We supply equipment to canteens and catering kitchens that still peel potatoes and onions by hand.
We want to add a floor-standing batch peeler to our range.

1. It takes 15 kg of potatoes or onions at a time, single pieces up to 90 mm, and peels them within 3 minutes.
2. The cook empties it without lifting the batch by hand, into a bin up to 550 mm high.
3. It stands on 1,000 x 650 mm of floor and is no higher than 1,250 mm when closed, so that a basket can be tipped in. Two people must be able to carry it: 80 kg at most.
4. Kitchen floors are uneven by up to 6 mm under the stand.
5. Supply is 400 V three-phase, with 2 kW at most for this machine. Water comes through a hose of 12 mm bore, normally at 3 bar and at times 6 bar. Use no more than 12 litres a minute at 3 bar. Waste leaves through a hose that fits a 50 mm pipe.
6. Floors are hosed down daily, so electrical parts should meet IP56. If a seal wears, water must not reach the drive unnoticed.
7. Opening the loading side cuts the drive, and closing it must not restart the machine. Hands must be kept from moving parts during emptying.
8. The cook cleans it every evening without tools. Nothing may trap peel where he can't reach it.
9. No handle needs more than 70 N.
10. We expect to sell 300 a year. Works cost should stay under 1,500 euros.
11. The maker is a sheet-metal shop with a small machine room. It has one skilled welder, and the tooling budget for the whole product is 8,000 euros.

## Design

**What 15 kg asks of the drum**

Loose potatoes weigh about 0.63 kg a litre, so a batch fills 24 litres. It also needs room to tumble. I weigh knives, rollers and abrasive. Knives need round, even pieces, and rollers need several driven shafts. A spinning abrasive disc in an abrasive drum needs one shaft and takes any shape, so I choose that.

The drum's abrasive wall has a radius of 234.5 mm. There 24 litres stand 139 mm deep, against a grit band that rises 219 mm above the disc. A drum 400 mm across inside would fill to 191 mm, and the top layer would soon climb off the grit. From the disc to the rim I have π x 0.2345² x 0.238 = 41 litres, less a little for the humps.

The batch weighs 150 N. It jumps, so I design the disc and its support for 300 N.

**Getting the batch out**

A tipping drum would empty well. But the water, drain and drive would have to tip with it, and the cook would swing the machine's weight as well as the batch. I fix the drum and cut a window in its side, level with the disc's grit. With the door open, the disc throws the batch out. The window is 141 mm wide inside and 129 mm high, which passes a 90 mm potato. A folded chute and a guard turn the batch down into the bin.

The whole drum leans 6 degrees toward the chute, because the legs at that end are shorter. The chamber floor then falls 390 x sin 6° = 41 mm from the rinse nozzle to the drain, and a flat plate can serve as the floor.

**Speed and torque**

A four-pole motor turns at 1,400 rpm. Straight on the shaft it would give the disc's rim 34 m/s. Pulleys of 46 and 200 mm bring this to about 320 rpm and 7.7 m/s. A geared motor under the shaft would do the same, but it costs more and sits right below the shaft seals. The belt puts the motor 141 mm to one side.

If the batch drags with a friction coefficient of 1 at a mean radius of 150 mm, it asks 150 x 0.15 = 22 N m, before any drag on the wall. A 1,150 W motor gives 7.8 N m, or 34 N m at the disc before belt loss. A 750 W motor would give 22 N m and leave nothing for the wall.

The motor hangs from a sliding plate under a 5 mm folded bridge. A jack screw tensions the belt and four screws lock the plate, all reached through a hatch at the back. I estimate the loaded bridge's natural frequency at 40 Hz, against 23 Hz from the motor. That needs a test.

**Keeping water out of the dry room**

The 4 mm floor is welded into the shell. The bearing housing sits on it over an O-ring, with a slinger and two lip seals above two sealed 6205 bearings. A leak past the seals runs out through a weep tube and drips below the pan, where the cook sees it.

A leak past the O-ring would drip onto the belt and the motor. So a folded tray is screwed under the housing's foot, on a bead of silicone. Such a leak comes out at the housing or its screws, whose heads end 49 mm from the axis. The tray reaches 54 mm, and 92 mm on the low side, where a second tube leads the water out below the pan.

The disc rests on the shaft's point and is turned by a 10 mm cross pin. A disc bolted to the shaft would need a tool every evening; this one lifts out by its knob. It clears the wall by 4.5 mm. Sweepers under it push peel to the 50 mm drain.

A loose abrasive liner would be easy to replace, but peel would get behind it. I lay silicon carbide in epoxy, 2 mm thick, straight onto the blasted wall and disc. On the door a thicker pad fills the window, flush with the wall.

Water enters through a 3 mm fan nozzle at 6 litres a minute. The valve's open 9 mm bore would pass about nine times as much. A rinse nozzle on the floor adds 2 litres a minute.

**Lid, door and current**

The lid is clear PETG, so the cook can judge the peeling. Two toggle latches hold it, and it rests 106 degrees open on a stop. A coded magnetic switch feeds a safety relay, which drops the contactor. A new start then needs the button.

The door has a bail lever that locks over centre behind two catches. A magnet on the lever closes the timer's circuit, so the disc runs on alone only with the door locked. For emptying, the cook holds start with one hand and the door's lever with the other. If he lets go of the lever, the door falls shut.

The switchgear sits in an IP66 box inside the drum. The control box outside carries only 24 V.

**Made by a sheet-metal shop**

At 300 a year and 8,000 euros for tooling, press tools are out. Nearly all the structure is 304 sheet, laser-cut and then folded or rolled. The shell is 1.5 mm; 2 mm would add about 4 kg. Most openings are cut in the flat, and bends have an inside radius of at least the sheet's thickness. Clinch nuts spare the welder work.

The pan is spun over a former and the hoops are bent from 50 x 2 tube. Three more families need other processes:
- The disc is sand-cast in A356, with 2 degrees of draft.
- The lid is thermoformed, with 3 degrees of draft.
- The housing, shaft, pulleys, rods and catches are turned, and the pulleys' keyways are broached right through.

Motor, belt, bearings, shaft seals, rim seal, latches, fittings and electrics are bought. The gaskets of door and hatch are cut from foam sheet.

**Order of assembly**

The floor, pipes, chute, hinge cheeks and latches are welded to the shell before the abrasive goes on, since welding would burn the resin. The spindle is built on the bench, lowered in from above and screwed fast from below. The drip tray, the big pulley and the loaded bridge follow from below, and then the belt. The shell drops into the finished stand. Door, guard, control box and plumbing come next, then the disc, the hatch cover and the lid.

**Check against the brief**

1. Batch: volume and window met. Peeling in 3 minutes is to be tested.
2. Emptying: the guard's lowest edge is 633 mm above the floor, so a 550 mm bin fits. Complete emptying by the disc is to be tested.
3. Size: met as modelled, at 880 x 560 mm and 1,132 mm high. My own mass target was 61 kg; I now estimate about 69 kg, which leaves 80 - 69 = 11 kg for the brake, hood and bought control box asked for below. Size and weight must be checked again with them.
4. Uneven floor: met, since one foot screws 15 mm in and 15 mm out. A twisted floor with two opposite corners 6 mm high can ask 6 + 6 = 12 mm in, and a foot with only 8 mm in would miss that by 4 mm. So the leg over this foot is cut short and the foot has a 50 mm stem. That leaves 15 - 12 = 3 mm for the welded stand's own error.
5. Supplies: met. The motor gives 1,150 W at its shaft and draws about 1.4 kW at 80 % efficiency. Water use is 8 litres a minute at 3 bar, the hose is rated for 10 bar and the valve for 16, and the drain is 50 mm.
6. IP56: missed. The switchgear's box is IP66. The drum is vented, so the motor in it is ordered to IP56, and so are the switches and the timer. But the folded control box falls short, and a bought IP66 box must replace it. Its fixing to the guard, its cable entry and the places of its buttons have to be worked out. The visible leak path is met for the O-ring under the housing by the drip tray. For the shaft's seals it is missed in part: the weep hole isn't on the low side, and its nipple's bore begins 1 mm above the upper bearing, so water can stand 1 + 26 x tan 6° = 3.7 mm deep on that bearing before any shows. The hole must move to the low side, with its tube led round the bridge, which leaves less than 1 mm. Whether drops creep past the tray along the floor's underside is to be tested.
7. Safety: the lid switch and restart lock are designed in, to be tested. Stopping in time is missed: there is no brake, so the disc coasts for some seconds after the lid opens. The motor needs a brake that stops the disc before a hand can reach it, to be tested. It makes the motor longer and heavier, which will lower the bridge's natural frequency, so the brake's torque and the bridge's stiffness have to be worked out together. Hand protection is missed in part: the cook's hands are both busy, but another person could reach up round the chute's lip, which is only about 135 mm from the window. The guard needs a hood that closes onto the bin, and a safety switch that lets the disc run for emptying only then; its fit on lower bins is to be worked out.
8. Cleaning: disc and lid open without tools. A strip of floor beyond the drain holds water up to about 2 mm deep, which must be wiped. The result is to be tested.
9. Handles: I estimate 35 to 55 N at the door and under 30 N at each latch, to be tested. The disc with its grit and knob weighs about 5 kg, so lifting it out takes 5 x 9.8 = 49 N: met, if it doesn't stick on the shaft.
10. Cost: not costed. It must be added up against the 1,500 euros before release, with the brake, hood and bought control box included. The belt drive, folded sheet and bought parts serve it.
11. Tooling: not costed. It comes down to a casting pattern, a lid mould and a spinning former. Quotes for these have to be set against the 8,000 euros, and the one welder's hours worked out for 300 machines a year.

One more weak spot: the latched lid bows, and presses its seal only lightly at the sides. It is meant to stop splashes, not pressure. Whether it does is to be tested with the spray on; if it leaks, the lid needs a stiffer rim or more latches.

The model that follows doesn't have the brake, the hood with its switch, the bought control box or the moved weep hole yet, and its release must wait for all of them.

design.py (build123d, millimetres) builds the pieces and their assembly, and ends with product, the parts list, where each made piece names the folder of its shop programs. Its other words: bodies: what moves as one, the first standing still; joins: how the copies of a body hold; joints: a tree, each at 0 in the pose drawn; after: joints that move first; holds_by: the pair that keeps a setting, or hand, or load; stops: copies that meet at the end of a range; couples: gears, screws, belts and cables; cables: drawn only; order: each copy with the way it comes from, and how far; show: about six seconds of the product at work; bends: pressed aside as the other moves; in_place: wound, tied or threaded where it sits; carries: the load of its use; yearly: how many are made in a year; spec: the ratings, loads, sizes and flows of such a product; aside: pushed off its place meanwhile. Part 1 of 3:

FILE: design.py
"""Batch peeler for onions and potatoes: a leaning drum with a belt-driven abrasive disc, on a tube stand."""

from math import acos, asin, atan, cos, degrees, radians, sin, sqrt, tan

from build123d import *


# Drum. Heights run along its axis from 4 above the base pan's floor; angles run round it from the hinge.
TILT, LIFT = 6, 335
R, SHEET, PLATE = 238, 1.5, 3
CLEAR = {3: 3.4, 4: 4.5, 5: 5.5, 6: 6.6, 8: 9}  # holes for screws
SHELL_TOP, SEAM = 764, 147  # the seam lies at the back
PAN_T, PAN_BEND, PAN_PLAY, PAN_FLOOR, PAN_TOP = 2, 8, 0.5, -4, 30
SHELL_FOOT = PAN_FLOOR + PAN_BEND - sqrt(PAN_BEND**2 - (PAN_BEND - PAN_PLAY) ** 2)
PAN_SCREWS = [(45 + 90 * k, 17) for k in range(4)]
VENTS, VENT_D, VENT_R, PAN_HOLE, DRAIN_HOLE = 16, 10, 120, 10, 54  # in the pan's bottom
WINDOW_ARC, WINDOW_Z, WINDOW_CORNER = 35, (526, 655), 10
CAP, CAP_HOLE = (-92, 375), 42
PLUG, CONTROL_GLAND, CONDUIT, FLUSH, INLET = (-42, 93), (-153, 383), (0, 288), (0, 140), (-34, 668)
MAINS_GLAND, DOOR_GLAND, SHELL_EARTH = (115, 93), (120, 300), (115, 170)
FLOOR_T, FLOOR_TOP = 4, 479
DRAIN_D, DRAIN_X, DRAIN_END = 50, -195, -32  # takes a 50 mm drain hose
RINSE_D, RINSE_WALL, RINSE_BEND, RINSE_X = 10, 1, 20, 195  # a welded pipe rinses the floor from its high side
GRIT_T, LINER_Z, PAD_GAP = 2, (510, 745), 2  # the bed of abrasive on wall, disc and door
LINER_R = R - SHEET - GRIT_T

# Service hatch at the back, for the belt and the switchgear
HATCH_ANGLE, HATCH_ARC, HATCH_Z, HATCH_CORNER, HATCH_LAP, GASKET_T, GASKET_SET = 58, 70, (95, 445), 15, 22, 3, 2
COVER_ARC, COVER_Z = HATCH_ARC + 2 * degrees(HATCH_LAP / R), (HATCH_Z[0] - HATCH_LAP, HATCH_Z[1] + HATCH_LAP)
HATCH_ROWS = [HATCH_Z[0] - HATCH_LAP / 2 + k * (HATCH_Z[1] - HATCH_Z[0] + HATCH_LAP) / 3 for k in range(4)]
HATCH_SCREWS = [(HATCH_ANGLE + s * (HATCH_ARC + COVER_ARC) / 4, z) for s in (-1, 0, 1) for z in (HATCH_ROWS if s else HATCH_ROWS[::3])]

# Stand
TUBE_D, TUBE_WALL, TUBE_BEND = 50, 2, 120
TRACK, FEET_X, SPLAY, SHORT_LEG = 212, (-246, 311), 3, 42
FOOT_IN = 15 / 1.5 * 360  # degrees until the levelling foot is home
RIB_X, RIB_L, RIB_H = 70, 396, 40  # two cross ribs keep the hoops from splaying
LEG_END = 4 + (4 + 23 * sin(radians(SPLAY))) / cos(radians(SPLAY))  # the plug's rounded edge is on the floor

# Drive
DRIVE_ANGLE, CENTRES = -35, 141
BRIDGE_TOP, BRIDGE_W, BRIDGE_L, BRIDGE_T = 366, 168, 420, 5  # laden, it rings at about 40 Hz, well above the motor's 23
EAR_ANGLE, EAR_W, EAR_Z, APRON_WINDOW = 14.5, 20, 343, (110, 140)
EARS = [end + side * EAR_ANGLE for end in (0, 180) for side in (-1, 1)]
EAR_R = sqrt((R - SHEET) ** 2 - (EAR_W / 2) ** 2)
MOTOR_PCD, MOTOR_SPIGOT, MOTOR_SHAFT, MOTOR_KEY_L = 100, 80, 19, 32  # IEC 80 B14 face
SLIDE_T, SLIDE_W, SLIDE_X, SLIDE_LIP, TAKE_UP = 4, 144, (-69, 55), 26, 14  # the motor's plate, from the motor's axis
CLAMPS = [(x, y) for x in (-30, 40) for y in (-60, 60)]
JACK_L, JACK_X, JACK_DROP, JACK_T = 40, 48, 15, 6
MOTOR_Z = BRIDGE_TOP - BRIDGE_T - SLIDE_T
BIG_D, SMALL_D, RIM_W, BELT_Z = 200, 46, 30, 386  # 1400 rpm comes down to about 320
RIBS, RIB_PITCH, GROOVE_DEPTH, GROOVE_ROOT, GROOVE_ANGLE = 12, 2.34, 2.1, 0.4, 40  # ISO 9982 PJ
GROOVES = [(k - (RIBS - 1) / 2) * RIB_PITCH for k in range(RIBS)]
BIG_RECESS_D, BIG_WEB, BIG_HUB_D, NOSE_D, NOSE_L = 180, 10, 50, 33, 9
SMALL_FOOT = MOTOR_Z - BELT_Z  # the small pulley sits on the motor shaft's shoulder
KEY, KEY_L, KEY_DEPTH, KEYWAY, KEYWAY_W = 6, 20, 3.5, 2.8, 6.1  # DIN 6885; the hubs slide over their keys with the most play of its free fit, and end screws clamp them
BEARING_D, BEARING_W, JOURNAL, SPAN, SEAL_W = 52, 15, 25, 32, 7  # 6205
BEARING_Z, SPACER_D, SPACER_WALL, SPACER_L = 420, 51, 2.5, SPAN - BEARING_W - 0.1
HOUSING_D, HOUSING_FOOT, HOUSING_LIP_D, FLANGE_D, FLANGE_T, FLANGE_PCD = 66, 6, 44, 110, 17, 86
O_RING_D, O_RING_CORD, O_RING_SET = 98, 3, 2.3
DRIP_TRAY, DRIP_RIM, DRIP_PCD, SPOUT_ANGLE = (-94, 56), 15, 59, -135  # it reaches furthest on the low side, with its spout over a vent
FLANGE_Z = FLOOR_TOP - BEARING_Z
CLIP_Z, CLIP_D, CLIP_W = SPAN + BEARING_W, 55, 2.15  # DIN 472
SLEEVE_D, SLEEVE_L, WEEP = 30, 32, (-90, CLIP_Z + 2.5)  # what passes the seals drains off through the circlip's gap
SEAT_D, COLLAR_D, SHAFT_FOOT, SHAFT_TOP, PIN_D, PIN_Z = 22, 31, -28, 125, 10, 90
SHAFT_NECK, SHAFT_THREAD, FLANGE_THREAD, RELIEF_D, RELIEF_W = 80, 16, 12, 24.4, 2
DISC_R, DISC_T, DISC_TOP = 230, 6, 524
HUB_D, HUB_FOOT, HUB_TOP, HUB_DRILL, SLOT_W, SLOT_LEAD = 64, -22, 36, JOURNAL - 0.2, 12, 4
POINT, POINT_R = tan(radians(31)), 7  # the disc sits on the shaft's 118 degree point
HUB_BORE_TOP = BEARING_Z + SHAFT_TOP - DISC_TOP - (HUB_DRILL / 2 - POINT_R) * POINT
SLOT_TOP = BEARING_Z + PIN_Z + PIN_D / 2 + 1.5 - DISC_TOP
HUMPS, HUMP_AT, HUMP_D, HUMP_H, SWEEPER_H, SWEEPER, DRAFT = 3, 145, 130, 16, 29, (62, 223), 2
EARTH_STUDS = [(x, 50) for x in (12, 32, 52)]

# Switchgear: a sealed box on the bridge's apron, with its lid toward the hatch
GEAR_AT, GEAR_W, GEAR_H, GEAR_D, GEAR_LID, GEAR_WALL, GEAR_POST, BOSS_Z = (-55, -141), 160, 240, 75, 25, 3, 14, 11
GEAR_POSTS = [(sx * (GEAR_W / 2 - 9), sy * (GEAR_H / 2 - 9)) for sx in (-1, 1) for sy in (-1, 1)]
ENTRIES, ENTRY_Z = {"motor": -48, "lid": -24, "control": 0, "door": 24, "mains": 48}, 50
MODULES = {"Starter": (0, 48, 100, 45, 62), "Safety relay": (0, -2, 80, 45, 62), "Transformer": (0, -58, 66, 56, 60), "Fuse": (28, 94, 30, 36, 60), "Terminal block": (-30, 94, 24, 27, 20)}
MODULE_SCREWS = [(x + s * (length / 2 + 6), y) for x, y, length, _, _ in MODULES.values() for s in (-1, 1)]

# Chute, guard and door, as (x, z)
CHUTE_W, CHUTE_SLOPE, CHUTE_APEX, CHUTE_RUN, CHUTE_TOP = 203, 30, 636, (251, 395), 685
GUARD_FRONT, GUARD_BEND, GUARD_RETURN, GUARD_RETURN_Z = -476, 6, (-338, 15), (358, 428)
GUARD_SIDE = [(GUARD_FRONT, 350), (-342, 350), (-342, 438), (-267, 481), (-267, 684), (-284, 684), (-466, 654), (GUARD_FRONT, 654)]
GUARD_SCREWS, CATCH, CATCH_D, CATCH_L = [(-279, 672), (-279, 507)], (-311, 543), 14, 12
DOOR_PIVOT, CROSSBAR, ROD_D, ROD_CHAMFER = (-244, 672), (-266, 566), 10, 0.4
DOOR_ARC, DOOR_Z, DOOR_CORNER, FOAM_T, FOAM_SET, DOOR_CHEEK_Y = 40, (514, 666), 5, 5, 3.6, 80
LEVER_L, LEVER_H, LEVER_RISE, LEVER_SPACER, WAVE_GAP, CREST = 140, 26, 16, 4, 0.7, 0.5
LEVER_W = 2 * (DOOR_CHEEK_Y + PLATE + LEVER_SPACER + WAVE_GAP)
STOP_PIN_D, STOP_PIN_R, MAGNET_AT = 6, 20, 110  # from the crossbar
DOOR_SWITCH = (CROSSBAR[0] - MAGNET_AT * cos(radians(LEVER_RISE)), CROSSBAR[1] + MAGNET_AT * sin(radians(LEVER_RISE)))  # it faces the locked lever's magnet
DOOR_OPEN, DOOR_PRESSED, LEVER_UP = 55, -0.4, 30
DOOR_TAIL = (-14, 37)  # from the pivot: it lands on the drum well above the rod

# Lid and hinge
SKIRT_Z, LID_R, LID_T, LID_H, LID_DRAFT = 722, 250, 3, 47, 3
HINGE, HINGE_W, HINGE_ROD_D, LID_OPEN = (289, 732), 154, 12, 106
TAIL, STOP_BAR_T, STOP_BAR_H, STOP_BAR_Z = (47, -33), 6, 40, -49
LUG_H, LUG_HOLE, GRIP_H, LEAF_STUDS = 35, 13, 27, [(-19, -57), (-19, 57)]
CHEEK_HOLES = [(-33, -49), (-33, -79)]
LATCH_ANGLE, LATCH_PIVOT, LINK_PIVOT, LINK_OPEN, LATCH_OPEN, HOOK_Z, HOOK_SCREWS = -141, (251, 645), (1.5, 20), 60, 85, 10, (-6, 6)
LATCH_ANGLES = (LATCH_ANGLE, -LATCH_ANGLE)  # one each side of the chute
SWITCH_ANGLE, SWITCH_TOP, SWITCH_H, SWITCH_T, SWITCH_SCREWS, BUSH_L = 60, SKIRT_Z - 1, 60, 22, (12, 37), 10  # the seal bows the latched lid up here, which widens the gap to 4

# Control box: it stands upright and holds only 24 V. Its sizes run from the lower front corner at the guard.
BOX_AT, BOX_D, BOX_W, BOX_H, BOX_GAP = (-505, -CHUTE_W / 2 - SHEET, 675), 108, 142, 265, 0.5
TIMER, START, STOP, BUTTON_HOLE = (-88, 208), (-42, 228), (-88, 155), 22.3  # IEC 60947-5-1
BOX_STUDS, BOX_SCREW, BOX_BUSH = [(-13, 252), (-13, 38)], (94, -70), (-120, 17)
BOX_BOLTS = [(30, 165), (30, 60), (80, 60)]

# Water: G3/8 fittings, set with thread sealant
G38, G38_PITCH, G38_L, WATER_BORE = 16.66, 1.337, 9, 10
SPRAY_D, SPRAY_HEAD = 3, 20  # 6 litres a minute at 3 bar
SOCKET_L, ELBOW, TEE_RUN, TEE_BRANCH, VALVE_L, VALVE_STEM = 22, 20, 30, 26, 50, 24
HOSE_D, HOSE_BORE, COIL_ANGLE, COIL_Z = 18, 12, -32, 222
COIL = [(238, -96), (260, 48), (269, -143), (279, 46), (289, -154), (299, 18)]  # where it turns, out from the drum's axis and along

CONDUIT_D, CONDUIT_BEND, CONDUIT_PITCH = 14.5, 25, 5
CONDUIT_RUN = [(R - 5, 0, CONDUIT[1]), (262, 0, CONDUIT[1]), (320, 0, 258), (337, 2, 312), (325, 10, 375), (254, 66, 580),
               *[(r * cos(radians(a)), r * sin(radians(a)), z) for r, a, z in ((262, 37, 610), (R + BUSH_L + SWITCH_T / 2, SWITCH_ANGLE, 615),
                                                                              (R + BUSH_L + SWITCH_T / 2, SWITCH_ANGLE, SWITCH_TOP - SWITCH_H + 10))]]

DRUM = Pos(0, 0, LIFT) * Rot(0, -TILT, 0)
BOX = Pos(BOX_AT)
UP = (Align.CENTER, Align.CENTER, Align.MIN)
DOWN = (Align.CENTER, Align.CENTER, Align.MAX)
FLIP = Rot(180, 0, 0)
APRON = Plane((GEAR_AT[0], BRIDGE_W / 2, GEAR_AT[1]), x_dir=(-1, 0, 0), z_dir=(0, 1, 0))
GUARD_BOLTS = [((p := (DRUM.inverse() * BOX * Pos(x, 0, z)).position).X, p.Z) for x, z in BOX_BOLTS]
PORTS = (PLUG, CONTROL_GLAND, MAINS_GLAND, CONDUIT, DOOR_GLAND)
SHELL_HOLES = [
    *[(*at, 8.7) for at in PAN_SCREWS],
    *[(DRIVE_ANGLE + a, EAR_Z, 6.6) for a in EARS],
    *[(*at, 20.5) for at in PORTS],
    *[(*at, 6.4) for at in HATCH_SCREWS],
    (*SHELL_EARTH, 5),
    (*CAP, CAP_HOLE),
    (*INLET, 17),
    (*FLUSH, RINSE_D + 0.2),
]


def polar(r, angle):
    return r * cos(radians(angle)), r * sin(radians(angle))


def wall(angle, z, r=R):
    """A place on the drum, with its z pointing outward and its x down."""
    return Rot(0, 0, angle) * Pos(r, 0, z) * Rot(0, 90, 0)


def side(at, y):
    """A place at (x, z) on a side plate, with its z pointing away from the middle."""
    return Pos(at[0], y, at[1]) * Rot(-90 if y > 0 else 90, 0, 0)


def inside(d, r=R - SHEET):
    """The radius at which a flat face, d across, seats in a hollow wall."""
    return sqrt(r**2 - (d / 2) ** 2)


def folded(points, t, bend=None):
    """The section of a folded sheet, from its centre line."""
    with BuildSketch() as section:
        with BuildLine():
            FilletPolyline(*points, radius=(bend or t) + t / 2)
        trace(line_width=t)
    return section.sketch


def flanged(x, y, t, angle, length):
    """The section of a side plate at y that turns outward into a flange on the drum."""
    corner = Vector((R + t / 2 - y * sin(radians(angle))) / abs(cos(radians(angle))), y)
    end = corner + Vector(-sin(radians(angle)), abs(cos(radians(angle)))) * length
    way = 1 if x > 0 else -1
    return folded([(x, y), (way * corner.X, y), (way * end.X, end.Y)], t)


def rolled(r, t, heights, middle, arc, corner=0):
    """A rolled plate of inside radius r."""
    with BuildPart() as plate:
        with BuildSketch(Plane.XZ.rotated((0, 0, middle - arc / 2))), Locations((r, heights[0])):
            Rectangle(t, heights[1] - heights[0], align=Align.MIN)
        revolve(axis=Axis.Z, revolution_arc=arc)
        if corner:
            fillet(plate.edges().filter_by(lambda e: abs(e.length - t) < 0.01), corner)
    return plate.part


def window():
    return rolled(R - 5, 10, WINDOW_Z, 180, WINDOW_ARC, WINDOW_CORNER)


def hatchway():
    return rolled(R - 5, 10, HATCH_Z, HATCH_ANGLE, HATCH_ARC, HATCH_CORNER)


def revolved(*points):
    """A round body, from its half section as (r, z)."""
    with BuildPart() as body:
        with BuildSketch(Plane.XZ):
            Polygon(*points, align=None)
        revolve(axis=Axis.Z)
    return body.part


def tapped(d, pitch, depth):
    """A blind tapped hole that runs down from z = 0."""
    core, bottom = (d - pitch) / 2, depth + 2 * pitch
    return revolved((0, 0), (d / 2, 0), (d / 2, -depth), (core, -depth), (core, -bottom), (0, -bottom - core * tan(radians(20))))


# Stand
def pan_section():
    r = R + PAN_PLAY + PAN_T / 2
    return folded([(PAN_HOLE / 2, -PAN_T / 2), (r, -PAN_T / 2), (r, PAN_TOP - PAN_FLOOR)], PAN_T, PAN_BEND)


def make_pan():
    with BuildPart() as pan:
        with BuildSketch(Plane.XZ):
            add(pan_section())
        revolve(axis=Axis.Z)
        with PolarLocations(VENT_R, VENTS):
            Hole(VENT_D / 2)
        with Locations((DRAIN_X, 0)):
            Hole(DRAIN_HOLE / 2)
        with Locations(*[wall(a, z - PAN_FLOOR) for a, z in PAN_SCREWS]):
            Cylinder(CLEAR[6] / 2, 10, mode=Mode.SUBTRACT)
    return pan.part


def hoop_line(right_end=LEG_END):
    """The corners of a hoop's centre line, as (x, z): its top leans with the drum."""
    top = LIFT + (PAN_FLOOR - PAN_T - TUBE_D / 2) / cos(radians(TILT))
    legs = []
    for x, lean, end in zip(FEET_X, (SPLAY, -SPLAY), (LEG_END, right_end)):
        way = Vector(polar(1, 90 - lean))
        reach = (top + x * tan(radians(TILT))) / (way.Y - way.X * tan(radians(TILT)))
        legs.append([(x + way.X * s, way.Y * s) for s in (end, reach)])
    return legs[0] + legs[1][::-1]


def make_hoop(right_end=LEG_END):
    with BuildPart() as hoop:
        with BuildLine(Plane.XZ) as path:
            FilletPolyline(*hoop_line(right_end), radius=TUBE_BEND)
        with BuildSketch(Plane(path.line @ 0, z_dir=path.line % 0)):
            Circle(TUBE_D / 2)
            Circle(TUBE_D / 2 - TUBE_WALL, mode=Mode.SUBTRACT)
        sweep()
    return hoop.part


def make_cross_rib():
    """z = 0 is the underside of the pan; its ends are saddled to the hoops."""
    with BuildPart() as rib:
        with BuildSketch(Plane.YZ):
            Rectangle(RIB_L, RIB_H, align=(Align.CENTER, Align.MAX))
            with Locations((-TRACK, -TUBE_D / 2), (TRACK, -TUBE_D / 2)):
                Circle(TUBE_D / 2 + 0.1, mode=Mode.SUBTRACT)
        extrude(amount=FLOOR_T / 2, both=True)
    return rib.part


def make_anchor_tab():
    y = (TUBE_D + PLATE) / 2
    with BuildPart() as tab:
        with BuildSketch(Plane.YZ.offset(14)):
            add(folded([(-y, 22), (-y, PLATE / 2), (y, PLATE / 2), (y, 22)], PLATE))
        extrude(amount=22)
        with Locations((6, -y, 2 * PLATE), (6, y, 2 * PLATE)):
            Box(16, PLATE, 22 - 2 * PLATE, align=UP)
        fillet(tab.edges().filter_by(Axis.Y).group_by(Axis.Z)[-1].group_by(Axis.X)[-1], 8)
        with BuildSketch(), Locations((40, 0)):
            SlotOverall(46, 36)
        extrude(amount=PLATE)
        Hole(TUBE_D / 2)
        with Locations((45, 0)):
            Hole(4.5)  # for an M8 floor screw
    return tab.part


# Drum
def make_shell():
    with BuildPart() as shell:
        add(rolled(R - SHEET, SHEET, (SHELL_FOOT, SHELL_TOP), SEAM + 180, 360))
        add([window(), hatchway()], mode=Mode.SUBTRACT)
        for angle, z, d in SHELL_HOLES:
            with Locations(wall(angle, z)):
                Cylinder(d / 2, 10, mode=Mode.SUBTRACT)
    return shell.part


def make_liner():
    """Grit in resin, laid straight on the blasted wall, so that nothing gets behind it."""
    with BuildPart() as liner:
        add(rolled(LINER_R, GRIT_T, LINER_Z, SEAM + 180, 360))
        add(window(), mode=Mode.SUBTRACT)
        with Locations(wall(*INLET)):
            Cylinder(SPRAY_HEAD / 2 + 0.5, 10, mode=Mode.SUBTRACT)
    return liner.part


def make_cover():
    with BuildPart() as cover:
        add(rolled(R + GASKET_SET, SHEET, COVER_Z, HATCH_ANGLE, COVER_ARC, HATCH_LAP / 2))
        with Locations(*[wall(*at) for at in HATCH_SCREWS]):
            Cylinder(CLEAR[6] / 2, 10, mode=Mode.SUBTRACT)
    return cover.part


def make_cover_seal():
    with BuildPart() as seal:
        add(rolled(R + GASKET_SET - GASKET_T, GASKET_T, COVER_Z, HATCH_ANGLE, COVER_ARC, HATCH_LAP / 2))
        add(hatchway(), mode=Mode.SUBTRACT)
        with Locations(*[wall(*at) for at in HATCH_SCREWS]):
            Cylinder(CLEAR[6] / 2, 10, mode=Mode.SUBTRACT)
    return seal.part


def make_floor():
    with BuildPart() as floor:
        Cylinder(R - SHEET - 0.1, FLOOR_T, align=DOWN)
        Hole(HOUSING_D / 2 + 0.2)
        with PolarLocations(FLANGE_PCD / 2, 4, 45):
            Hole(CLEAR[6] / 2)
        with Locations((DRAIN_X, 0)):
            Hole(DRAIN_D / 2 + 0.1)
        with Locations((RINSE_X, 0)):
            Hole(RINSE_D / 2 + 0.1)
    return floor.part


def make_drain():
    return make_ring(DRAIN_D - 2 * TUBE_WALL, DRAIN_D, FLOOR_TOP - DRAIN_END)


def make_rinse_pipe():
    with BuildLine(Plane.XZ) as path:
        FilletPolyline((R, FLUSH[1]), (RINSE_X, FLUSH[1]), (RINSE_X, FLOOR_TOP), radius=RINSE_BEND)
    return make_hose(path.edges(), RINSE_D, RINSE_D - 2 * RINSE_WALL)


# Drive
def housing_section():
    """Its outside from the bottom up, and its bore from the top down; z = 0 is the shoulder that carries the lower bearing."""
    top, bore, body, flange = FLANGE_Z + FLANGE_T, BEARING_D / 2 + 0.005, HOUSING_D / 2, FLANGE_D / 2  # H7: the bearings slide in, between shoulder and circlip
    return ([(body - 1, -HOUSING_FOOT), (body, 1 - HOUSING_FOOT), (body, FLANGE_Z), (O_RING_D / 2, FLANGE_Z), (O_RING_D / 2, FLANGE_Z + O_RING_SET),
             (flange, FLANGE_Z + O_RING_SET), (flange, top - 2), (flange - 2, top)],
            [(bore + 0.5, top), (bore, top - 1), (bore, 0), (HOUSING_LIP_D / 2, 0), (HOUSING_LIP_D / 2, -HOUSING_FOOT)])


def make_housing():
    outside, bore = housing_section()
    with BuildPart() as housing:
        add(revolved(*outside, *bore))
        with Locations((0, 0, CLIP_Z)):
            Cylinder(CLIP_D / 2, CLIP_W, align=UP, mode=Mode.SUBTRACT)
        with Locations((0, 0, FLANGE_Z)), PolarLocations(FLANGE_PCD / 2, 4, 45):
            add(tapped(6, 1, FLANGE_THREAD), rotation=(180, 0, 0), mode=Mode.SUBTRACT)
        with Locations((0, 0, -HOUSING_FOOT)), PolarLocations(DRIP_PCD / 2, 3):
            add(tapped(3, 0.5, 7), rotation=(180, 0, 0), mode=Mode.SUBTRACT)
        with Locations(wall(*WEEP, HOUSING_D / 2)):
            Cylinder(2.5, 20, mode=Mode.SUBTRACT)
    return housing.part

def make_drip_tray():
    """Folded, with welded corners and spout, it catches what passes the O-ring; z = 0 is the housing's foot."""
    low, high = DRIP_TRAY
    with BuildPart() as tray:
        with Locations(((low + high) / 2, (low + high) / 2, -SHEET)):
            Box(high - low, high - low, DRIP_RIM, align=UP)
        fillet(tray.edges().filter_by(lambda e: e.center().Z < DRIP_RIM - 2 * SHEET), 2 * SHEET)
        offset(amount=-SHEET, openings=tray.faces().sort_by(Axis.Z)[-1])
        Hole(HOUSING_LIP_D / 2 + 2)
        with PolarLocations(DRIP_PCD / 2, 3):
            Hole(CLEAR[3] / 2)
        with Locations((*polar(VENT_R, SPOUT_ANGLE), 0)):
            Cylinder(3, 14, align=DOWN)
            Hole(2)
    return tray.part


def make_spacer():
    """It stands between the bearings' outer rings, and is faced just shorter than the shaft's collar."""
    return make_ring(SPACER_D - 2 * SPACER_WALL, SPACER_D, SPACER_L)


def shaft_section(stock=0):
    """Each half from its end to the collar; the journals are k5."""
    seat, journal, collar, tip = SEAT_D / 2 - 0.01, JOURNAL / 2 + 0.005 + stock, COLLAR_D / 2, JOURNAL / 2 - 0.05
    return ([(seat - 1, SHAFT_FOOT), (seat, SHAFT_FOOT + 1), (seat, 0.5), (JOURNAL / 2 - 0.5, 0.5), (journal, 1.5 + 2 * stock), (journal, BEARING_W), (collar, BEARING_W)],
            [(POINT_R, SHAFT_TOP), (POINT_R + 4.5, SHAFT_TOP - 4.5 * POINT), (tip, SHAFT_TOP - 5), (tip, SHAFT_NECK + 1), (journal, SHAFT_NECK), (journal, SPAN), (collar, SPAN)])

def make_shaft():
    lower, upper = shaft_section()
    with BuildPart() as shaft:
        add(revolved((0, SHAFT_FOOT), *lower, *upper[::-1], (0, SHAFT_TOP)))
        with Locations((0, 0, BEARING_W - RELIEF_W), (0, 0, SPAN)):
            add(make_ring(RELIEF_D, COLLAR_D, RELIEF_W), mode=Mode.SUBTRACT)
        with Locations((0, 0, SHAFT_FOOT)):
            add(tapped(8, 1.25, SHAFT_THREAD), rotation=(180, 0, 0), mode=Mode.SUBTRACT)
        with Locations(wall(0, SHAFT_FOOT / 2, SEAT_D / 2 - KEY_DEPTH)):
            add(make_key(), mode=Mode.SUBTRACT)
        with Locations(wall(90, PIN_Z, 0)):
            Cylinder(PIN_D / 2, COLLAR_D, mode=Mode.SUBTRACT)
    return shaft.part


def vees(r, depth):
    """The belt's ribs at a pulley's rim, as (r, z)."""
    half = lambda down: GROOVE_ROOT / 2 + (GROOVE_DEPTH - down) * tan(radians(GROOVE_ANGLE / 2))
    return [(r - down, z + s * half(down)) for z in GROOVES for down, s in ((0, -1), (depth, -1), (depth, 1), (0, 1))]


def make_big_pulley():
    """z = 0 is the middle of the belt."""
    r, half, top, bore = BIG_D / 2, RIM_W / 2, BEARING_Z - BELT_Z, SEAT_D / 2
    with BuildPart() as pulley:
        add(revolved((BIG_RECESS_D / 2, -half), (r, -half), *vees(r, GROOVE_DEPTH), (r, half), (BIG_HUB_D / 2, half), (BIG_HUB_D / 2, top - NOSE_L),
                     (NOSE_D / 2, top - NOSE_L), (NOSE_D / 2, top), (bore, top), (bore, half - BIG_WEB), (BIG_RECESS_D / 2, half - BIG_WEB)))
        Box(bore + KEYWAY, KEYWAY_W, 2 * top, align=(Align.MIN, Align.CENTER, Align.CENTER), mode=Mode.SUBTRACT)
    return pulley.part


def make_small_pulley():
    r, half, bore = SMALL_D / 2, RIM_W / 2, MOTOR_SHAFT / 2
    with BuildPart() as pulley:
        add(revolved((bore, SMALL_FOOT), (NOSE_D / 2, SMALL_FOOT), (NOSE_D / 2, -half), (r, -half), *vees(r, GROOVE_DEPTH), (r, half), (bore, half)))
        Box(bore + KEYWAY, KEYWAY_W, 2 * RIM_W, align=(Align.MIN, Align.CENTER, Align.CENTER), mode=Mode.SUBTRACT)
    return pulley.part


def make_bridge_blank():
    """It spans the drum; the motor's plate slides under it, and its apron carries the switchgear. z = 0 is its top."""
    y, z = (BRIDGE_W - BRIDGE_T) / 2, -BRIDGE_T / 2
    with BuildPart() as bridge:
        with BuildSketch(Plane.YZ):
            add(folded([(-y, -25), (-y, z), (y, z), (y, -25)], BRIDGE_T))
        extrude(amount=BRIDGE_L / 2, both=True)
        with BuildSketch(APRON):
            RectangleRounded(GEAR_W + 4, GEAR_H + 4, 5)
            with Locations((0, -GEAR_H / 8)):
                RectangleRounded(*APRON_WINDOW, 10, mode=Mode.SUBTRACT)  # it lightens the free end
        extrude(amount=-BRIDGE_T)
        for angle in EARS:
            with BuildSketch(Plane.XZ.rotated((0, 0, angle))):
                add(folded([(BRIDGE_L / 2 - 10, z), (EAR_R + z, z), (EAR_R + z, EAR_Z - BRIDGE_TOP - 11)], BRIDGE_T))
            extrude(amount=EAR_W / 2, both=True)
        with BuildSketch():
            with Locations((CENTRES, 0)):
                SlotCenterToCenter(TAKE_UP, NOSE_D + 7)
                with PolarLocations(MOTOR_PCD / 2, 4, 45, rotate=False):
                    SlotCenterToCenter(TAKE_UP, 14)  # room for the motor's screws
                with Locations(*CLAMPS):
                    SlotCenterToCenter(TAKE_UP, CLEAR[6])
        extrude(amount=-BRIDGE_T, mode=Mode.SUBTRACT)
    return bridge.part


BRIDGE_HOLES = [*[(wall(angle, EAR_Z - BRIDGE_TOP, EAR_R), 8.7) for angle in EARS],
                *[(APRON.location * Pos(at), CLEAR[4]) for at in GEAR_POSTS], *[(Pos(at), 5) for at in EARTH_STUDS]]


def make_bridge():
    """Holes that are small for the plate, or lie near a bend, are drilled after folding."""
    with BuildPart() as bridge:
        add(make_bridge_blank())
        for face, d in BRIDGE_HOLES:
            with Locations(face):
                Cylinder(d / 2, 3 * BRIDGE_T, mode=Mode.SUBTRACT)
    return bridge.part


def make_motor_plate():
    """z = 0 is the motor's face; the jack screw pushes on its lip."""
    x, z = SLIDE_X[0] + SLIDE_T / 2, SLIDE_T / 2
    with BuildPart() as plate:
        with BuildSketch(Plane.XZ):
            add(folded([(x, SLIDE_T - SLIDE_LIP), (x, z), (SLIDE_X[1], z)], SLIDE_T))
        extrude(amount=SLIDE_W / 2, both=True)
        Hole(MOTOR_SPIGOT / 2 + 0.15)
        with PolarLocations(MOTOR_PCD / 2, 4, 45):
            Hole(CLEAR[6] / 2)
        with Locations(*CLAMPS):
            Hole(4.35)
    return plate.part


def make_jack_lug():
    with BuildPart() as lug:
        Box(2 * JACK_DROP, 2 * JACK_DROP, JACK_T, align=UP)
        Hole(3)
    return lug.part


def hump():
    with BuildPart() as dome:
        with BuildSketch(Plane.XZ):
            with BuildLine():
                TangentArc((0, HUMP_H), (HUMP_D / 2, 0), tangent=(1, 0))
                Polyline((HUMP_D / 2, 0), (0, 0), (0, HUMP_H))
            make_face()
        revolve(axis=Axis.Z)
    return dome.part


def make_disc_casting():
    """z = 0 is the face that takes the grit."""
    with BuildPart() as disc:
        with BuildSketch(Plane.XY.offset(-DISC_T)), PolarLocations((SWEEPER[0] + SWEEPER[1]) / 2, HUMPS, 180 / HUMPS):
            RectangleRounded(SWEEPER[1] - SWEEPER[0], DISC_T + 1, 3)
        extrude(amount=-SWEEPER_H, taper=DRAFT)
        with BuildSketch(Plane.XZ) as half:
            Polygon((0, HUB_FOOT), (HUB_D / 2, HUB_FOOT), (HUB_D / 2 + 1, -DISC_T), (DISC_R, -DISC_T), (DISC_R - DISC_T * tan(radians(DRAFT)), 0),
                    (HUB_D / 2, 0), (HUB_D / 2 - 2, HUB_TOP), (0, HUB_TOP), align=None)
            fillet(half.vertices().filter_by(lambda v: 0 < v.X < HUB_D and v.Y > HUB_FOOT + 1), 5)
        revolve(axis=Axis.Z)
        fillet(disc.edges().filter_by(lambda e: abs(e.center().Z + DISC_T) < 0.01 and e.length < DISC_R and e.center().length > HUB_D / 2 + 15), 3)
        with PolarLocations(HUMP_AT, HUMPS):
            add(hump())
        with BuildSketch(Plane.XZ) as slot:  # it drops over the drive pin, which its flared mouth finds
            with Locations((0, SLOT_TOP)):
                Trapezoid(SLOT_W, SLOT_TOP - HUB_FOOT, 90 - DRAFT, align=(Align.CENTER, Align.MAX))
            fillet(slot.vertices().group_by(Axis.Y)[-1], 3)
            with Locations((0, HUB_FOOT)):
                Trapezoid(SLOT_W + 2 * SLOT_LEAD, SLOT_LEAD + 1, 45, align=(Align.CENTER, Align.MIN))
        extrude(amount=HUB_D / 2 + 5, both=True, mode=Mode.SUBTRACT)
    return disc.part


def make_disc():
    with BuildPart() as disc:
        add(make_disc_casting())
        r, drill = JOURNAL / 2, HUB_DRILL / 2
        add(revolved((0, HUB_FOOT), (r, HUB_FOOT), (r, HUB_BORE_TOP - 0.5), (drill, HUB_BORE_TOP - 0.5), (drill, HUB_BORE_TOP), (0, HUB_BORE_TOP + drill * POINT)), mode=Mode.SUBTRACT)
        Hole(4)  # for the knob
    return disc.part


def make_disc_grit():
    with BuildPart() as grit:
        add(make_ring(HUB_D + 12, 2 * DISC_R - 1, GRIT_T))
        with Locations((0, 0, GRIT_T)), PolarLocations(HUMP_AT, HUMPS):
            add(hump())
        with PolarLocations(HUMP_AT, HUMPS):
            add(hump(), mode=Mode.SUBTRACT)
    return grit.part


# Chute and door
def chute_slope():
    return Plane(Pos(0, 0, CHUTE_APEX) * Rot(0, -CHUTE_SLOPE, 0))


def catch_slot(y):
    """The catches are set in slots, for the squeeze of the door's seal."""
    with BuildPart() as slot:
        with BuildSketch(Plane(side(CATCH, y))):
            SlotCenterToCenter(3, CLEAR[6])
        extrude(amount=5, both=True)
    return slot.part


def make_chute():
    slope = chute_slope()
    on = lambda run, rise: ((p := slope.from_local_coords((-run, 0, rise))).X, p.Z)
    y, (root, lip) = (CHUTE_W - SHEET) / 2, CHUTE_RUN
    heel = on(root, 2 * SHEET)
    with BuildPart() as chute:
        with BuildSketch(Plane(slope.from_local_coords((-lip, 0, 0)), x_dir=(0, 1, 0), z_dir=slope.x_dir)):
            add(folded([(0, SHEET / 2), (y, SHEET / 2), (y, 20)], SHEET))
        extrude(amount=lip - root)
        with BuildSketch(slope):
            Ellipse(R / cos(radians(CHUTE_SLOPE)), R)
        extrude(amount=SHEET, mode=Mode.SUBTRACT)
        split(bisect_by=Plane.YZ.offset(heel[0] + 5), keep=Keep.BOTTOM)
        with BuildSketch(Plane.XZ.offset(-CHUTE_W / 2)) as plate:
            Polygon(heel, (heel[0], CHUTE_TOP), (-291, CHUTE_TOP), (-294, 600), (-330, 565), on(lip, 20), on(lip, 2 * SHEET), align=None)
            fillet(plate.vertices().group_by(Axis.Y)[-1].sort_by(Axis.X)[0], 18)
        extrude(amount=SHEET)
        with BuildSketch(Plane.XY.offset(CHUTE_TOP)):
            add(flanged(heel[0] - 5, y, SHEET, 27, 16))
        extrude(amount=-163)
        with Locations(*[side(at, y) for at in (*GUARD_SCREWS, DOOR_PIVOT)]):
            Cylinder(CLEAR[6] / 2, 10, mode=Mode.SUBTRACT)
        add(catch_slot(y), mode=Mode.SUBTRACT)
        mirror(about=Plane.XZ)
    return chute.part


def guard_half():  # in two halves, welded up the front
    x, y = GUARD_FRONT + SHEET / 2, (CHUTE_W + SHEET) / 2
    with BuildPart() as guard:
        with BuildSketch():
            add(folded([(x, 0), (x, y), (-R, y)], SHEET, GUARD_BEND))
        extrude(amount=SHELL_TOP)
        with BuildSketch(Plane.XZ) as outline:
            Polygon(*GUARD_SIDE, align=None)
            fillet(outline.vertices().filter_by(lambda v: v.X > GUARD_FRONT + 20), 7)
        extrude(amount=-CHUTE_W, mode=Mode.INTERSECT)
        with BuildSketch(Plane.XY.offset(GUARD_RETURN_Z[0])):
            add(folded([(GUARD_RETURN[0] - 10, y), (GUARD_RETURN[0], y), (GUARD_RETURN[0], y - GUARD_RETURN[1])], SHEET))
        extrude(amount=GUARD_RETURN_Z[1] - GUARD_RETURN_Z[0])
        with Locations(*[side(at, y) for at in GUARD_SCREWS]):
            Hole(CLEAR[6] / 2)
        add(catch_slot(y), mode=Mode.SUBTRACT)
    return guard.part


def make_far_guard():
    with BuildPart() as guard:
        add(guard_half())
        with Locations(side(DOOR_SWITCH, CHUTE_W)):
            Hole(6.25)
    return guard.part


def make_near_guard():
    with BuildPart() as guard:
        add(guard_half().mirror(Plane.XZ))
        with Locations(*[side(at, -CHUTE_W) for at in GUARD_BOLTS]):
            Hole(CLEAR[5] / 2)
    return guard.part


def make_door():
    return rolled(R + FOAM_SET, PLATE, DOOR_Z, 180, DOOR_ARC, DOOR_CORNER)


def make_door_pad():
    """It fills the window, flush with the wall."""
    heights = WINDOW_Z[0] + PAD_GAP, WINDOW_Z[1] - PAD_GAP
    return rolled(LINER_R, R + FOAM_SET - LINER_R, heights, 180, WINDOW_ARC - 2 * degrees(PAD_GAP / R), WINDOW_CORNER - PAD_GAP)


def make_door_seal():
    with BuildPart() as seal:
        add(rolled(R + FOAM_SET - FOAM_T, FOAM_T, DOOR_Z, 180, DOOR_ARC, DOOR_CORNER))
        add(window(), mode=Mode.SUBTRACT)
    return seal.part


def make_door_cheek():
    """It hangs the door on its rod and carries the crossbar; its tail stops on the drum."""
    back = -DOOR_PIVOT[0] - sqrt((R + FOAM_SET + PLATE) ** 2 - DOOR_CHEEK_Y**2)
    bar = Vector(CROSSBAR) - Vector(DOOR_PIVOT)
    with BuildPart() as cheek:
        with BuildSketch() as outline:
            Polygon((back, -135), (back, 2), DOOR_TAIL, (bar.X - 15, bar.Y), (bar.X, -135), align=None)
            fillet(outline.vertices(), 4)
            with Locations((0, 0), bar):
                Circle(ROD_D / 2 + 0.15, mode=Mode.SUBTRACT)
            with Locations(bar + Vector(STOP_PIN_R, 0)):
                Circle(STOP_PIN_D / 2 + 0.1, mode=Mode.SUBTRACT)
        extrude(amount=PLATE / 2, both=True)
    return cheek.part


def make_lever():
    """A bail along -x, worked from above the guard. Lowered, its noses go over a crest behind the catches and lock the door; its forked tails end its swing on the stop pins."""
    catch, touch = Vector(CATCH) - Vector(CROSSBAR), (LEVER_H + CATCH_D) / 2
    reach = catch.length + CREST - touch
    past_centre = degrees(acos((reach**2 + catch.length**2 - touch**2) / (2 * reach * catch.length)))
    nose = 180 + degrees(atan(catch.Y / catch.X)) + past_centre + LEVER_RISE
    x, y, low, high = PLATE / 2 - LEVER_L, (LEVER_W + PLATE) / 2, LEVER_RISE, LEVER_RISE + LEVER_UP
    with BuildSketch() as fork:
        Polygon(polar(STOP_PIN_R - 1, low), polar(2 * STOP_PIN_R, low), polar(2 * STOP_PIN_R, high), polar(STOP_PIN_R - 1, high), align=None)
        offset(amount=STOP_PIN_D / 2)
    with BuildSketch() as cam:
        for length, angle in ((40, 180), (reach, nose), (STOP_PIN_R, low), (STOP_PIN_R, high)):
            with Locations(polar(length / 2, angle)):
                SlotCenterToCenter(length, LEVER_H, rotation=angle)
        fillet(cam.vertices().sort_by_distance(polar(reach, (180 + nose) / 2))[0], 1)
        add(fork.sketch, mode=Mode.SUBTRACT)
        Circle(CLEAR[6] / 2, mode=Mode.SUBTRACT)
    with BuildPart() as lever:
        with BuildSketch():
            add(folded([(-40, -y), (x, -y), (x, y), (-40, y)], PLATE))
        extrude(amount=LEVER_H / 2, both=True)
        with BuildSketch(Plane.XZ.offset(y), Plane.XZ.offset(-y)):
            add(cam.sketch)
        extrude(amount=PLATE / 2, both=True)
        with Locations(side((-MAGNET_AT, 0), y)):
            Cylinder(CLEAR[4] / 2, 10, mode=Mode.SUBTRACT)
    return lever.part


def make_rod(d, length, thread, pitch):
    with BuildPart() as rod:
        Cylinder(d / 2, length)
        chamfer(rod.edges().filter_by(GeomType.CIRCLE), ROD_CHAMFER)
        with Locations(Pos(0, 0, length / 2), FLIP * Pos(0, 0, length / 2)):
            add(tapped(thread, pitch, 2 * thread), mode=Mode.SUBTRACT)
    return rod.part


def make_hinge_rod():
    return make_rod(HINGE_ROD_D, HINGE_W, 8, 1.25)


def make_door_rod():
    return make_rod(ROD_D, CHUTE_W - 2 * SHEET, 6, 1)


def make_crossbar():
    return make_rod(ROD_D, LEVER_W, 6, 1)


def make_catch():
    with BuildPart() as catch:
        Cylinder(CATCH_D / 2, CATCH_L)
        chamfer(catch.edges().filter_by(GeomType.CIRCLE), ROD_CHAMFER)
        Hole(3)
    return catch.part


# Lid
def lid_form(grow=0, below=10):
    """The lid's inside, or its outside if grown by the wall; z = 0 is the edge of the skirt."""
    lean = tan(radians(LID_DRAFT))
    half = [(LID_R + below * lean, -below), (LID_R - LID_H * lean, LID_H), (228, LID_H), (218, 22), (198, 22), (190, 33), (178, 33)]
    with BuildPart() as form:
        with BuildSketch(Plane.YZ):
            with BuildLine():
                rim = FilletPolyline(*half, radius=5)
                TangentArc(rim @ 1, (170, 33.7), tangent=(-1, 0))
                ThreePointArc((170, 33.7), (0, LID_H + 1), (-170, 33.7))
                mirror(about=Plane.YZ, objects=[e for e in edges() if e.center().X > 100])
                Line(half[0], (-half[0][0], -below))
            make_face()
            if grow:
                offset(amount=grow)
            with Locations((0, -below)):
                Rectangle(2 * LID_R, LID_R, align=Align.MIN, mode=Mode.INTERSECT)
        revolve(axis=Axis.Z)
        for x0, x1, width, height in ((222, HINGE[0] + 25, HINGE_W - 15, LUG_H), (-279, -226, 96, GRIP_H)):
            with BuildSketch(Plane.XY.offset(grow - below)), Locations(((x0 + x1) / 2, 0)):
                RectangleRounded(x1 - x0 + 2 * grow, width + 2 * grow, 9 + grow)
            lug = extrude(amount=below + height, taper=LID_DRAFT, mode=Mode.PRIVATE)
            add(lug.fillet(4 + grow, lug.edges().group_by(Axis.Z)[-1]))
            fillet(form.edges(Select.NEW).filter_by(lambda e: e.center().Z > 0), 6 - grow)
    return form.part


*HOOKS, TARGET = (Rot(0, 0, a) * Pos(LID_R, 0, 0) * Rot(0, 90 - LID_DRAFT, 0) * Pos(-HOOK_Z, 0, LID_T) for a in (*LATCH_ANGLES, SWITCH_ANGLE))


def make_lid():
    with BuildPart() as lid:
        add(lid_form(LID_T))
        add(lid_form(), mode=Mode.SUBTRACT)
        split(bisect_by=Plane.XY)
        with Locations(Pos(HINGE[0], 0, HINGE[1] - SKIRT_Z)):
            Cylinder(LUG_HOLE / 2, HINGE_W, rotation=(90, 0, 0), mode=Mode.SUBTRACT)
            with Locations(*LEAF_STUDS):
                Hole(CLEAR[5] / 2)
        with Locations(*[place * Pos(0, y) for place in (*HOOKS, TARGET) for y in HOOK_SCREWS]):
            Cylinder(CLEAR[3] / 2, 10, mode=Mode.SUBTRACT)
    return lid.part


def make_leaf():
    """It caps the lid's lug; its ears turn on the rod and its tail lands on the stop bar."""
    z, y = SKIRT_Z + LUG_H + LID_T + PLATE / 2 - HINGE[1], (HINGE_W - 1 - PLATE) / 2
    with BuildPart() as leaf:
        with BuildSketch(Plane.XZ):
            add(folded([(-30, z), (30.5, z), (30.5, -1), TAIL], PLATE))
        extrude(amount=y - 1.5 * PLATE, both=True)
        with Locations((40, -y, 2), (40, y, 2)):
            Box(30, 60, 50, align=DOWN, mode=Mode.SUBTRACT)
        with BuildSketch(Plane.YZ):
            add(folded([(-y, 0), (-y, z), (y, z), (y, 0)], PLATE))
        extrude(amount=14, both=True)
        with Locations(side((0, 0), -y), side((0, 0), y)):
            Cylinder(14, PLATE)
            Cylinder(HINGE_ROD_D / 2 + 0.15, PLATE, mode=Mode.SUBTRACT)
        with Locations(*LEAF_STUDS):
            Hole(2.5)
    return leaf.part


def make_far_cheek():
    y = (HINGE_W + PLATE) / 2
    with BuildPart() as cheek:
        with BuildSketch(Plane.XZ.offset(-y)) as outline:
            Polygon((-57, -100), (-25, -100), (26, -25), (27, 19), (-25, 19), (-48, -29), (-57, -29), align=None)
            fillet(outline.vertices().filter_by(lambda v: v.X > -50), 10)
        extrude(amount=PLATE / 2, both=True)
        with BuildSketch(Plane.XY.offset(-100)), Locations((-HINGE[0], 0)):
            add(flanged(HINGE[0] - 57, y, PLATE, 22.5, 26))
        extrude(amount=71)
        with Locations(Plane.XZ):
            Hole(4.25)
            with Locations(*CHEEK_HOLES):
                Hole(7)
    return cheek.part


def make_near_cheek():
    return make_far_cheek().mirror(Plane.XZ)

def make_stop_bar():
    with BuildPart() as bar:
        Box(STOP_BAR_H, HINGE_W, STOP_BAR_T, align=UP)
    return bar.part


# Control box
def make_hood():
    m, bend = SHEET / 2, 2 * SHEET
    with BuildPart() as hood:
        with BuildSketch(Plane.XZ):
            add(folded([(BOX_D, m), (m, m), (m, BOX_H - m), (BOX_D, BOX_H - m)], SHEET))
        extrude(amount=BOX_W - bend)
        with BuildSketch(Plane.XY.offset(bend)):
            add(folded([(m, 0), (m, m - BOX_W), (BOX_D, m - BOX_W)], SHEET))
        extrude(amount=BOX_H - 2 * bend)
        with Locations((bend, SHEET + BOX_GAP - BOX_W, 0), (bend, SHEET + BOX_GAP - BOX_W, BOX_H - SHEET)):  # the flanges close the corners
            Box(BOX_D - bend, bend, SHEET, align=Align.MIN)
        with Locations((bend, -BOX_W, 0.5)):
            Box(BOX_D - bend, SHEET, BOX_H - 1, align=Align.MIN)
        for places, d in (((TIMER, START, STOP), BUTTON_HOLE), (BOX_STUDS, 4.5)):
            with BuildSketch(Plane.YZ), Locations(*places):
                Circle(d / 2)
            extrude(amount=SHEET, mode=Mode.SUBTRACT)
        with Locations(BOX_SCREW):
            Cylinder(2.25, 10, mode=Mode.SUBTRACT)
    return hood.part

def make_tray():  # the back of the box
    m, gap = SHEET / 2, SHEET + BOX_GAP
    with BuildPart() as tray:
        with BuildSketch(Plane.XY.offset(3 * SHEET)):
            add(folded([(SHEET + m, -24), (SHEET + m, -m), (BOX_D - m, -m), (BOX_D - m, gap - BOX_W)], SHEET))
        extrude(amount=BOX_H - 5 * SHEET)
        with Locations((BOX_D - SHEET, gap - BOX_W, BOX_H - 3 * SHEET)):
            Box(SHEET, BOX_W - gap - 2 * SHEET, 3 * SHEET - gap, align=Align.MIN)
        with BuildSketch(Plane.XZ.offset(2 * SHEET + 2)):
            add(folded([(BOX_D - m, 10), (BOX_D - m, SHEET + m), (BOX_D - 24, SHEET + m)], SHEET))
        extrude(amount=BOX_W - gap - 2 * SHEET - 2)
        for places, d in (([side(at, -m) for at in BOX_BOLTS], 6.4), ([wall(0, z, SHEET) * Pos(0, y) for y, z in BOX_STUDS], 4),
                          ([Pos(BOX_SCREW)], 5.4), ([wall(0, BOX_BUSH[1], BOX_D) * Pos(0, BOX_BUSH[0])], 14)):
            with Locations(*places):
                Cylinder(d / 2, 8, mode=Mode.SUBTRACT)
    return tray.part


# Bought parts
def make_ring(bore, d, height):
    return revolved((bore / 2, 0), (d / 2, 0), (d / 2, height), (bore / 2, height))


def make_nut(d, flats, height):
    with BuildPart() as nut:
        with BuildSketch():
            RegularPolygon(flats / 2, 6, major_radius=False)
            if d:
                Circle(d / 2, mode=Mode.SUBTRACT)
        extrude(amount=height)
    return nut.part


def make_dome_nut(d, flats):
    with BuildPart() as nut:
        add(make_nut(0, flats, 0.8 * d))
        Cylinder(0.47 * flats, 2 * d, align=UP)
        fillet(nut.edges().sort_by(Axis.Z)[-1], 0.45 * flats)
        Cylinder(d / 2, 1.2 * d, align=UP, mode=Mode.SUBTRACT)
    return nut.part


def make_clinch_nut(d, shank, body, height):
    return revolved((d / 2, -0.9), (shank / 2, -0.9), (shank / 2, 0), (body / 2, 0), (body / 2, height), (d / 2, height))


def make_bolt(d, length, flats, height):
    with BuildPart() as bolt:
        add(make_nut(0, flats, height))
        Cylinder(d / 2, length, align=DOWN)
    return bolt.part


def make_screw(d, length, head, height, slot=0):
    with BuildPart() as screw:
        Cylinder(head / 2, height, align=UP)
        fillet(screw.edges().sort_by(Axis.Z)[-1], 0.75 * height)
        Cylinder(d / 2, length, align=DOWN)
        if slot:
            with Locations((0, 0, height)):
                Box(slot if d > 10 else head, slot if d < 10 else 12, height, mode=Mode.SUBTRACT)
    return screw.part


def make_button_screw(length):
    with BuildPart() as screw:
        add(make_screw(6, length, 10.5, 3.3))
        with Locations((0, 0, 1.2)):
            add(make_nut(0, 4, 3), mode=Mode.SUBTRACT)
    return screw.part


def make_key(length=KEY_L):
    with BuildPart() as key:
        with BuildSketch():
            SlotOverall(length, KEY)
        extrude(amount=KEY)
    return key.part


def make_circlip():
    return rolled(BEARING_D / 2 - 2.5, 4, (0, 2), WEEP[0] + 180, 330)


def make_nipple():
    with BuildPart() as nipple:
        add(make_bolt(5, 4, 8, 4))
        Cylinder(2.25, 12, align=UP)
        Hole(1.5)
    return nipple.part


def make_disc_knob():
    with BuildPart() as knob:
        add(revolved((0, -12), (4, -12), (4, 0), (14, 0), (11, 22), (30, 26), (30, 38), (0, 40)))
        fillet(knob.edges().filter_by(GeomType.CIRCLE).filter_by(lambda e: e.radius > 10 and e.center().Z > 1), 4)
    return knob.part


def make_foot_plug(grip, thread=0):  # its ribs are drawn as they lie in the tube
    with BuildPart() as plug:
        Cylinder(TUBE_D / 2 + 2, 8, align=DOWN)
        fillet(plug.edges().sort_by(Axis.Z)[0], 4)
        Cylinder(TUBE_D / 2 - TUBE_WALL + grip, 20, align=UP)
        if thread:
            Hole(thread / 2)
    return plug.part


def make_levelling_foot():
    with BuildPart() as foot:
        Cylinder(24, 18, align=UP)
        fillet(foot.edges().filter_by(GeomType.CIRCLE), 5)
        Cylinder(5, 68, align=UP)
    return foot.part


def make_rim_seal():
    with BuildPart() as seal:
        with BuildSketch(Plane.XZ):
            with Locations((R - SHEET / 2, -4.75)):
                RectangleRounded(9.5, 24.5, 2)  # at the latches the lid presses its crown from 7.5 to 5
            with Locations((R - SHEET / 2, 3.75)):
                SlotOverall(7, 5, mode=Mode.SUBTRACT)  # hollow, it takes about 0.1 N a mm
            with Locations((R - SHEET / 2, -10)):
                Rectangle(SHEET - 0.4, 20, mode=Mode.SUBTRACT)
        revolve(axis=Axis.Z)
    return seal.part


def make_motor():  # IEC 80 with a B14 face
    with BuildPart() as motor:
        add(revolved((12.5, -1), (20, -1), (20, 3), (MOTOR_SPIGOT / 2, 3), (MOTOR_SPIGOT / 2, 0), (60, 0), (60, -14), (48, -14), (48, -28), (78, -28), (78, -220), (65, -235), (0, -235), (0, -20), (12.5, -20)))
        with Locations((-90, 0, -95)):
            Box(60, 80, 80)  # terminal box
        with PolarLocations(MOTOR_PCD / 2, 4, 45):
            Hole(3, 14)
    return motor.part


def make_rotor():
    r = MOTOR_SHAFT / 2
    with BuildPart() as rotor:
        add(revolved((0, -19.9), (12.45, -19.9), (12.45, 0), (r, 0), (r, 40), (3, 40), (3, 22), (0, 22)))
        with Locations(wall(0, 20, r - KEY_DEPTH)):
            add(make_key(MOTOR_KEY_L))
    return rotor.part


def make_belt():
    big, small = BIG_D / 2, SMALL_D / 2
    angle = 90 - degrees(asin((big - small) / CENTRES))
    with BuildPart() as belt:
        with BuildLine() as path:
            wrap = CenterArc((0, 0), big, angle, 360 - 2 * angle)
            drive = CenterArc((CENTRES, 0), small, -angle, 2 * angle)
            Line(wrap @ 1, drive @ 0)
            Line(drive @ 1, wrap @ 0)
        with BuildSketch(Plane.XZ.rotated((0, 0, angle))):
            ribs = vees(big, 1.7)
            Polygon(*ribs, (big + 1.7, ribs[-1][1]), (big + 1.7, ribs[0][1]), align=None)
        sweep(path=path.wire())
    return belt.part


def make_module(name):
    """Switchgear on a foot, with a row of screw terminals at each end."""
    _, _, length, width, height = MODULES[name]
    with BuildPart() as module:
        Box(length + 24, width, 2, align=UP)
        Box(length, width, height, align=UP)
        with GridLocations(length + 12, 0, 2, 1):
            Hole(2)
        with Locations((0, 0, height)), GridLocations(length - 10, 9, 2, int(width // 9) - 1):
            Cylinder(3, 4, align=UP)
    return module.part


def enclosure(depth):
    """A half of the switchgear's box, open upward, with a post in each corner."""
    with BuildPart() as half:
        Box(GEAR_W, GEAR_H, depth, align=UP)
        offset(amount=-GEAR_WALL, openings=half.faces().sort_by(Axis.Z)[-1])
        with Locations(*GEAR_POSTS):
            Box(GEAR_POST, GEAR_POST, depth, align=UP)
    return half.part


def make_gear_box():
    with BuildPart() as box:
        add(enclosure(GEAR_D))
        with Locations(*GEAR_POSTS), Locations((0, 0, 0), (0, 0, GEAR_D)):
            Cylinder(2, 24, mode=Mode.SUBTRACT)  # threaded inserts
        with Locations(*MODULE_SCREWS):
            Cylinder(4.5, BOSS_Z, align=UP)
            with Locations((0, 0, BOSS_Z)):
                Hole(1.35, 8.5)
        with Locations(*[side((x, ENTRY_Z), -GEAR_H / 2) for x in ENTRIES.values()]):
            Cylinder(10, 20, align=UP)  # glands
            Cylinder(5, 40, mode=Mode.SUBTRACT)
    return box.part


def make_gear_lid():
    with BuildPart() as lid:
        add(enclosure(GEAR_LID))
        with Locations(*GEAR_POSTS):
            Hole(CLEAR[4] / 2)
    return lid.part


def make_gland(length, bore):
    with BuildPart() as gland:
        add(make_nut(0, 30, 7))
        Cylinder(12, length, align=UP)
        fillet(gland.edges().sort_by(Axis.Z)[-1], 3.5)
        if length > 30:
            with Locations((0, 0, 13)):
                add(make_nut(0, 30, 17))  # cap nut
        Cylinder(10, 12, align=DOWN)
        Hole(bore / 2)
    return gland.part


def make_cap():
    with BuildPart() as cap:
        r = CAP_HOLE / 2 + 0.3
        add(revolved((0, 2.5), (22, 1.2), (24.5, 0), (r, 0), (r, -4), (r - 1, -8), (r - 1.5, -8), (r - 0.5, -4), (r - 0.5, 0.7), (0, 1.9)))
        with PolarLocations(r, 12):
            Box(5, 4, 8, align=DOWN, mode=Mode.SUBTRACT)  # spring fingers
    return cap.part


def make_spray_nozzle():
    """It is screwed into the socket from inside; the groove across its mouth spreads the jet to a fan."""
    with BuildPart() as nozzle:
        add(revolved((SPRAY_D / 2, GRIT_T), (SPRAY_HEAD / 2, GRIT_T), (SPRAY_HEAD / 2, 0), (G38 / 2, 0), (G38 / 2, -G38_L - 1), (WATER_BORE / 2, -G38_L - 1), (SPRAY_D / 2, -2)))
        with Locations((0, 0, GRIT_T)):
            Box(2, SPRAY_HEAD, 3, mode=Mode.SUBTRACT)
    return nozzle.part


def make_rinse_nozzle():
    with BuildPart() as nozzle:
        add(revolved((4, 0), (9, 0), (8, 5), (6, 6), (0, 6), (0, 4.5), (4, 4.5)))
        with Locations((0, 0, 3)):
            Cylinder(0.6, 20, rotation=(90, 0, 0), mode=Mode.SUBTRACT)  # a jet each way along the wall
    return nozzle.part
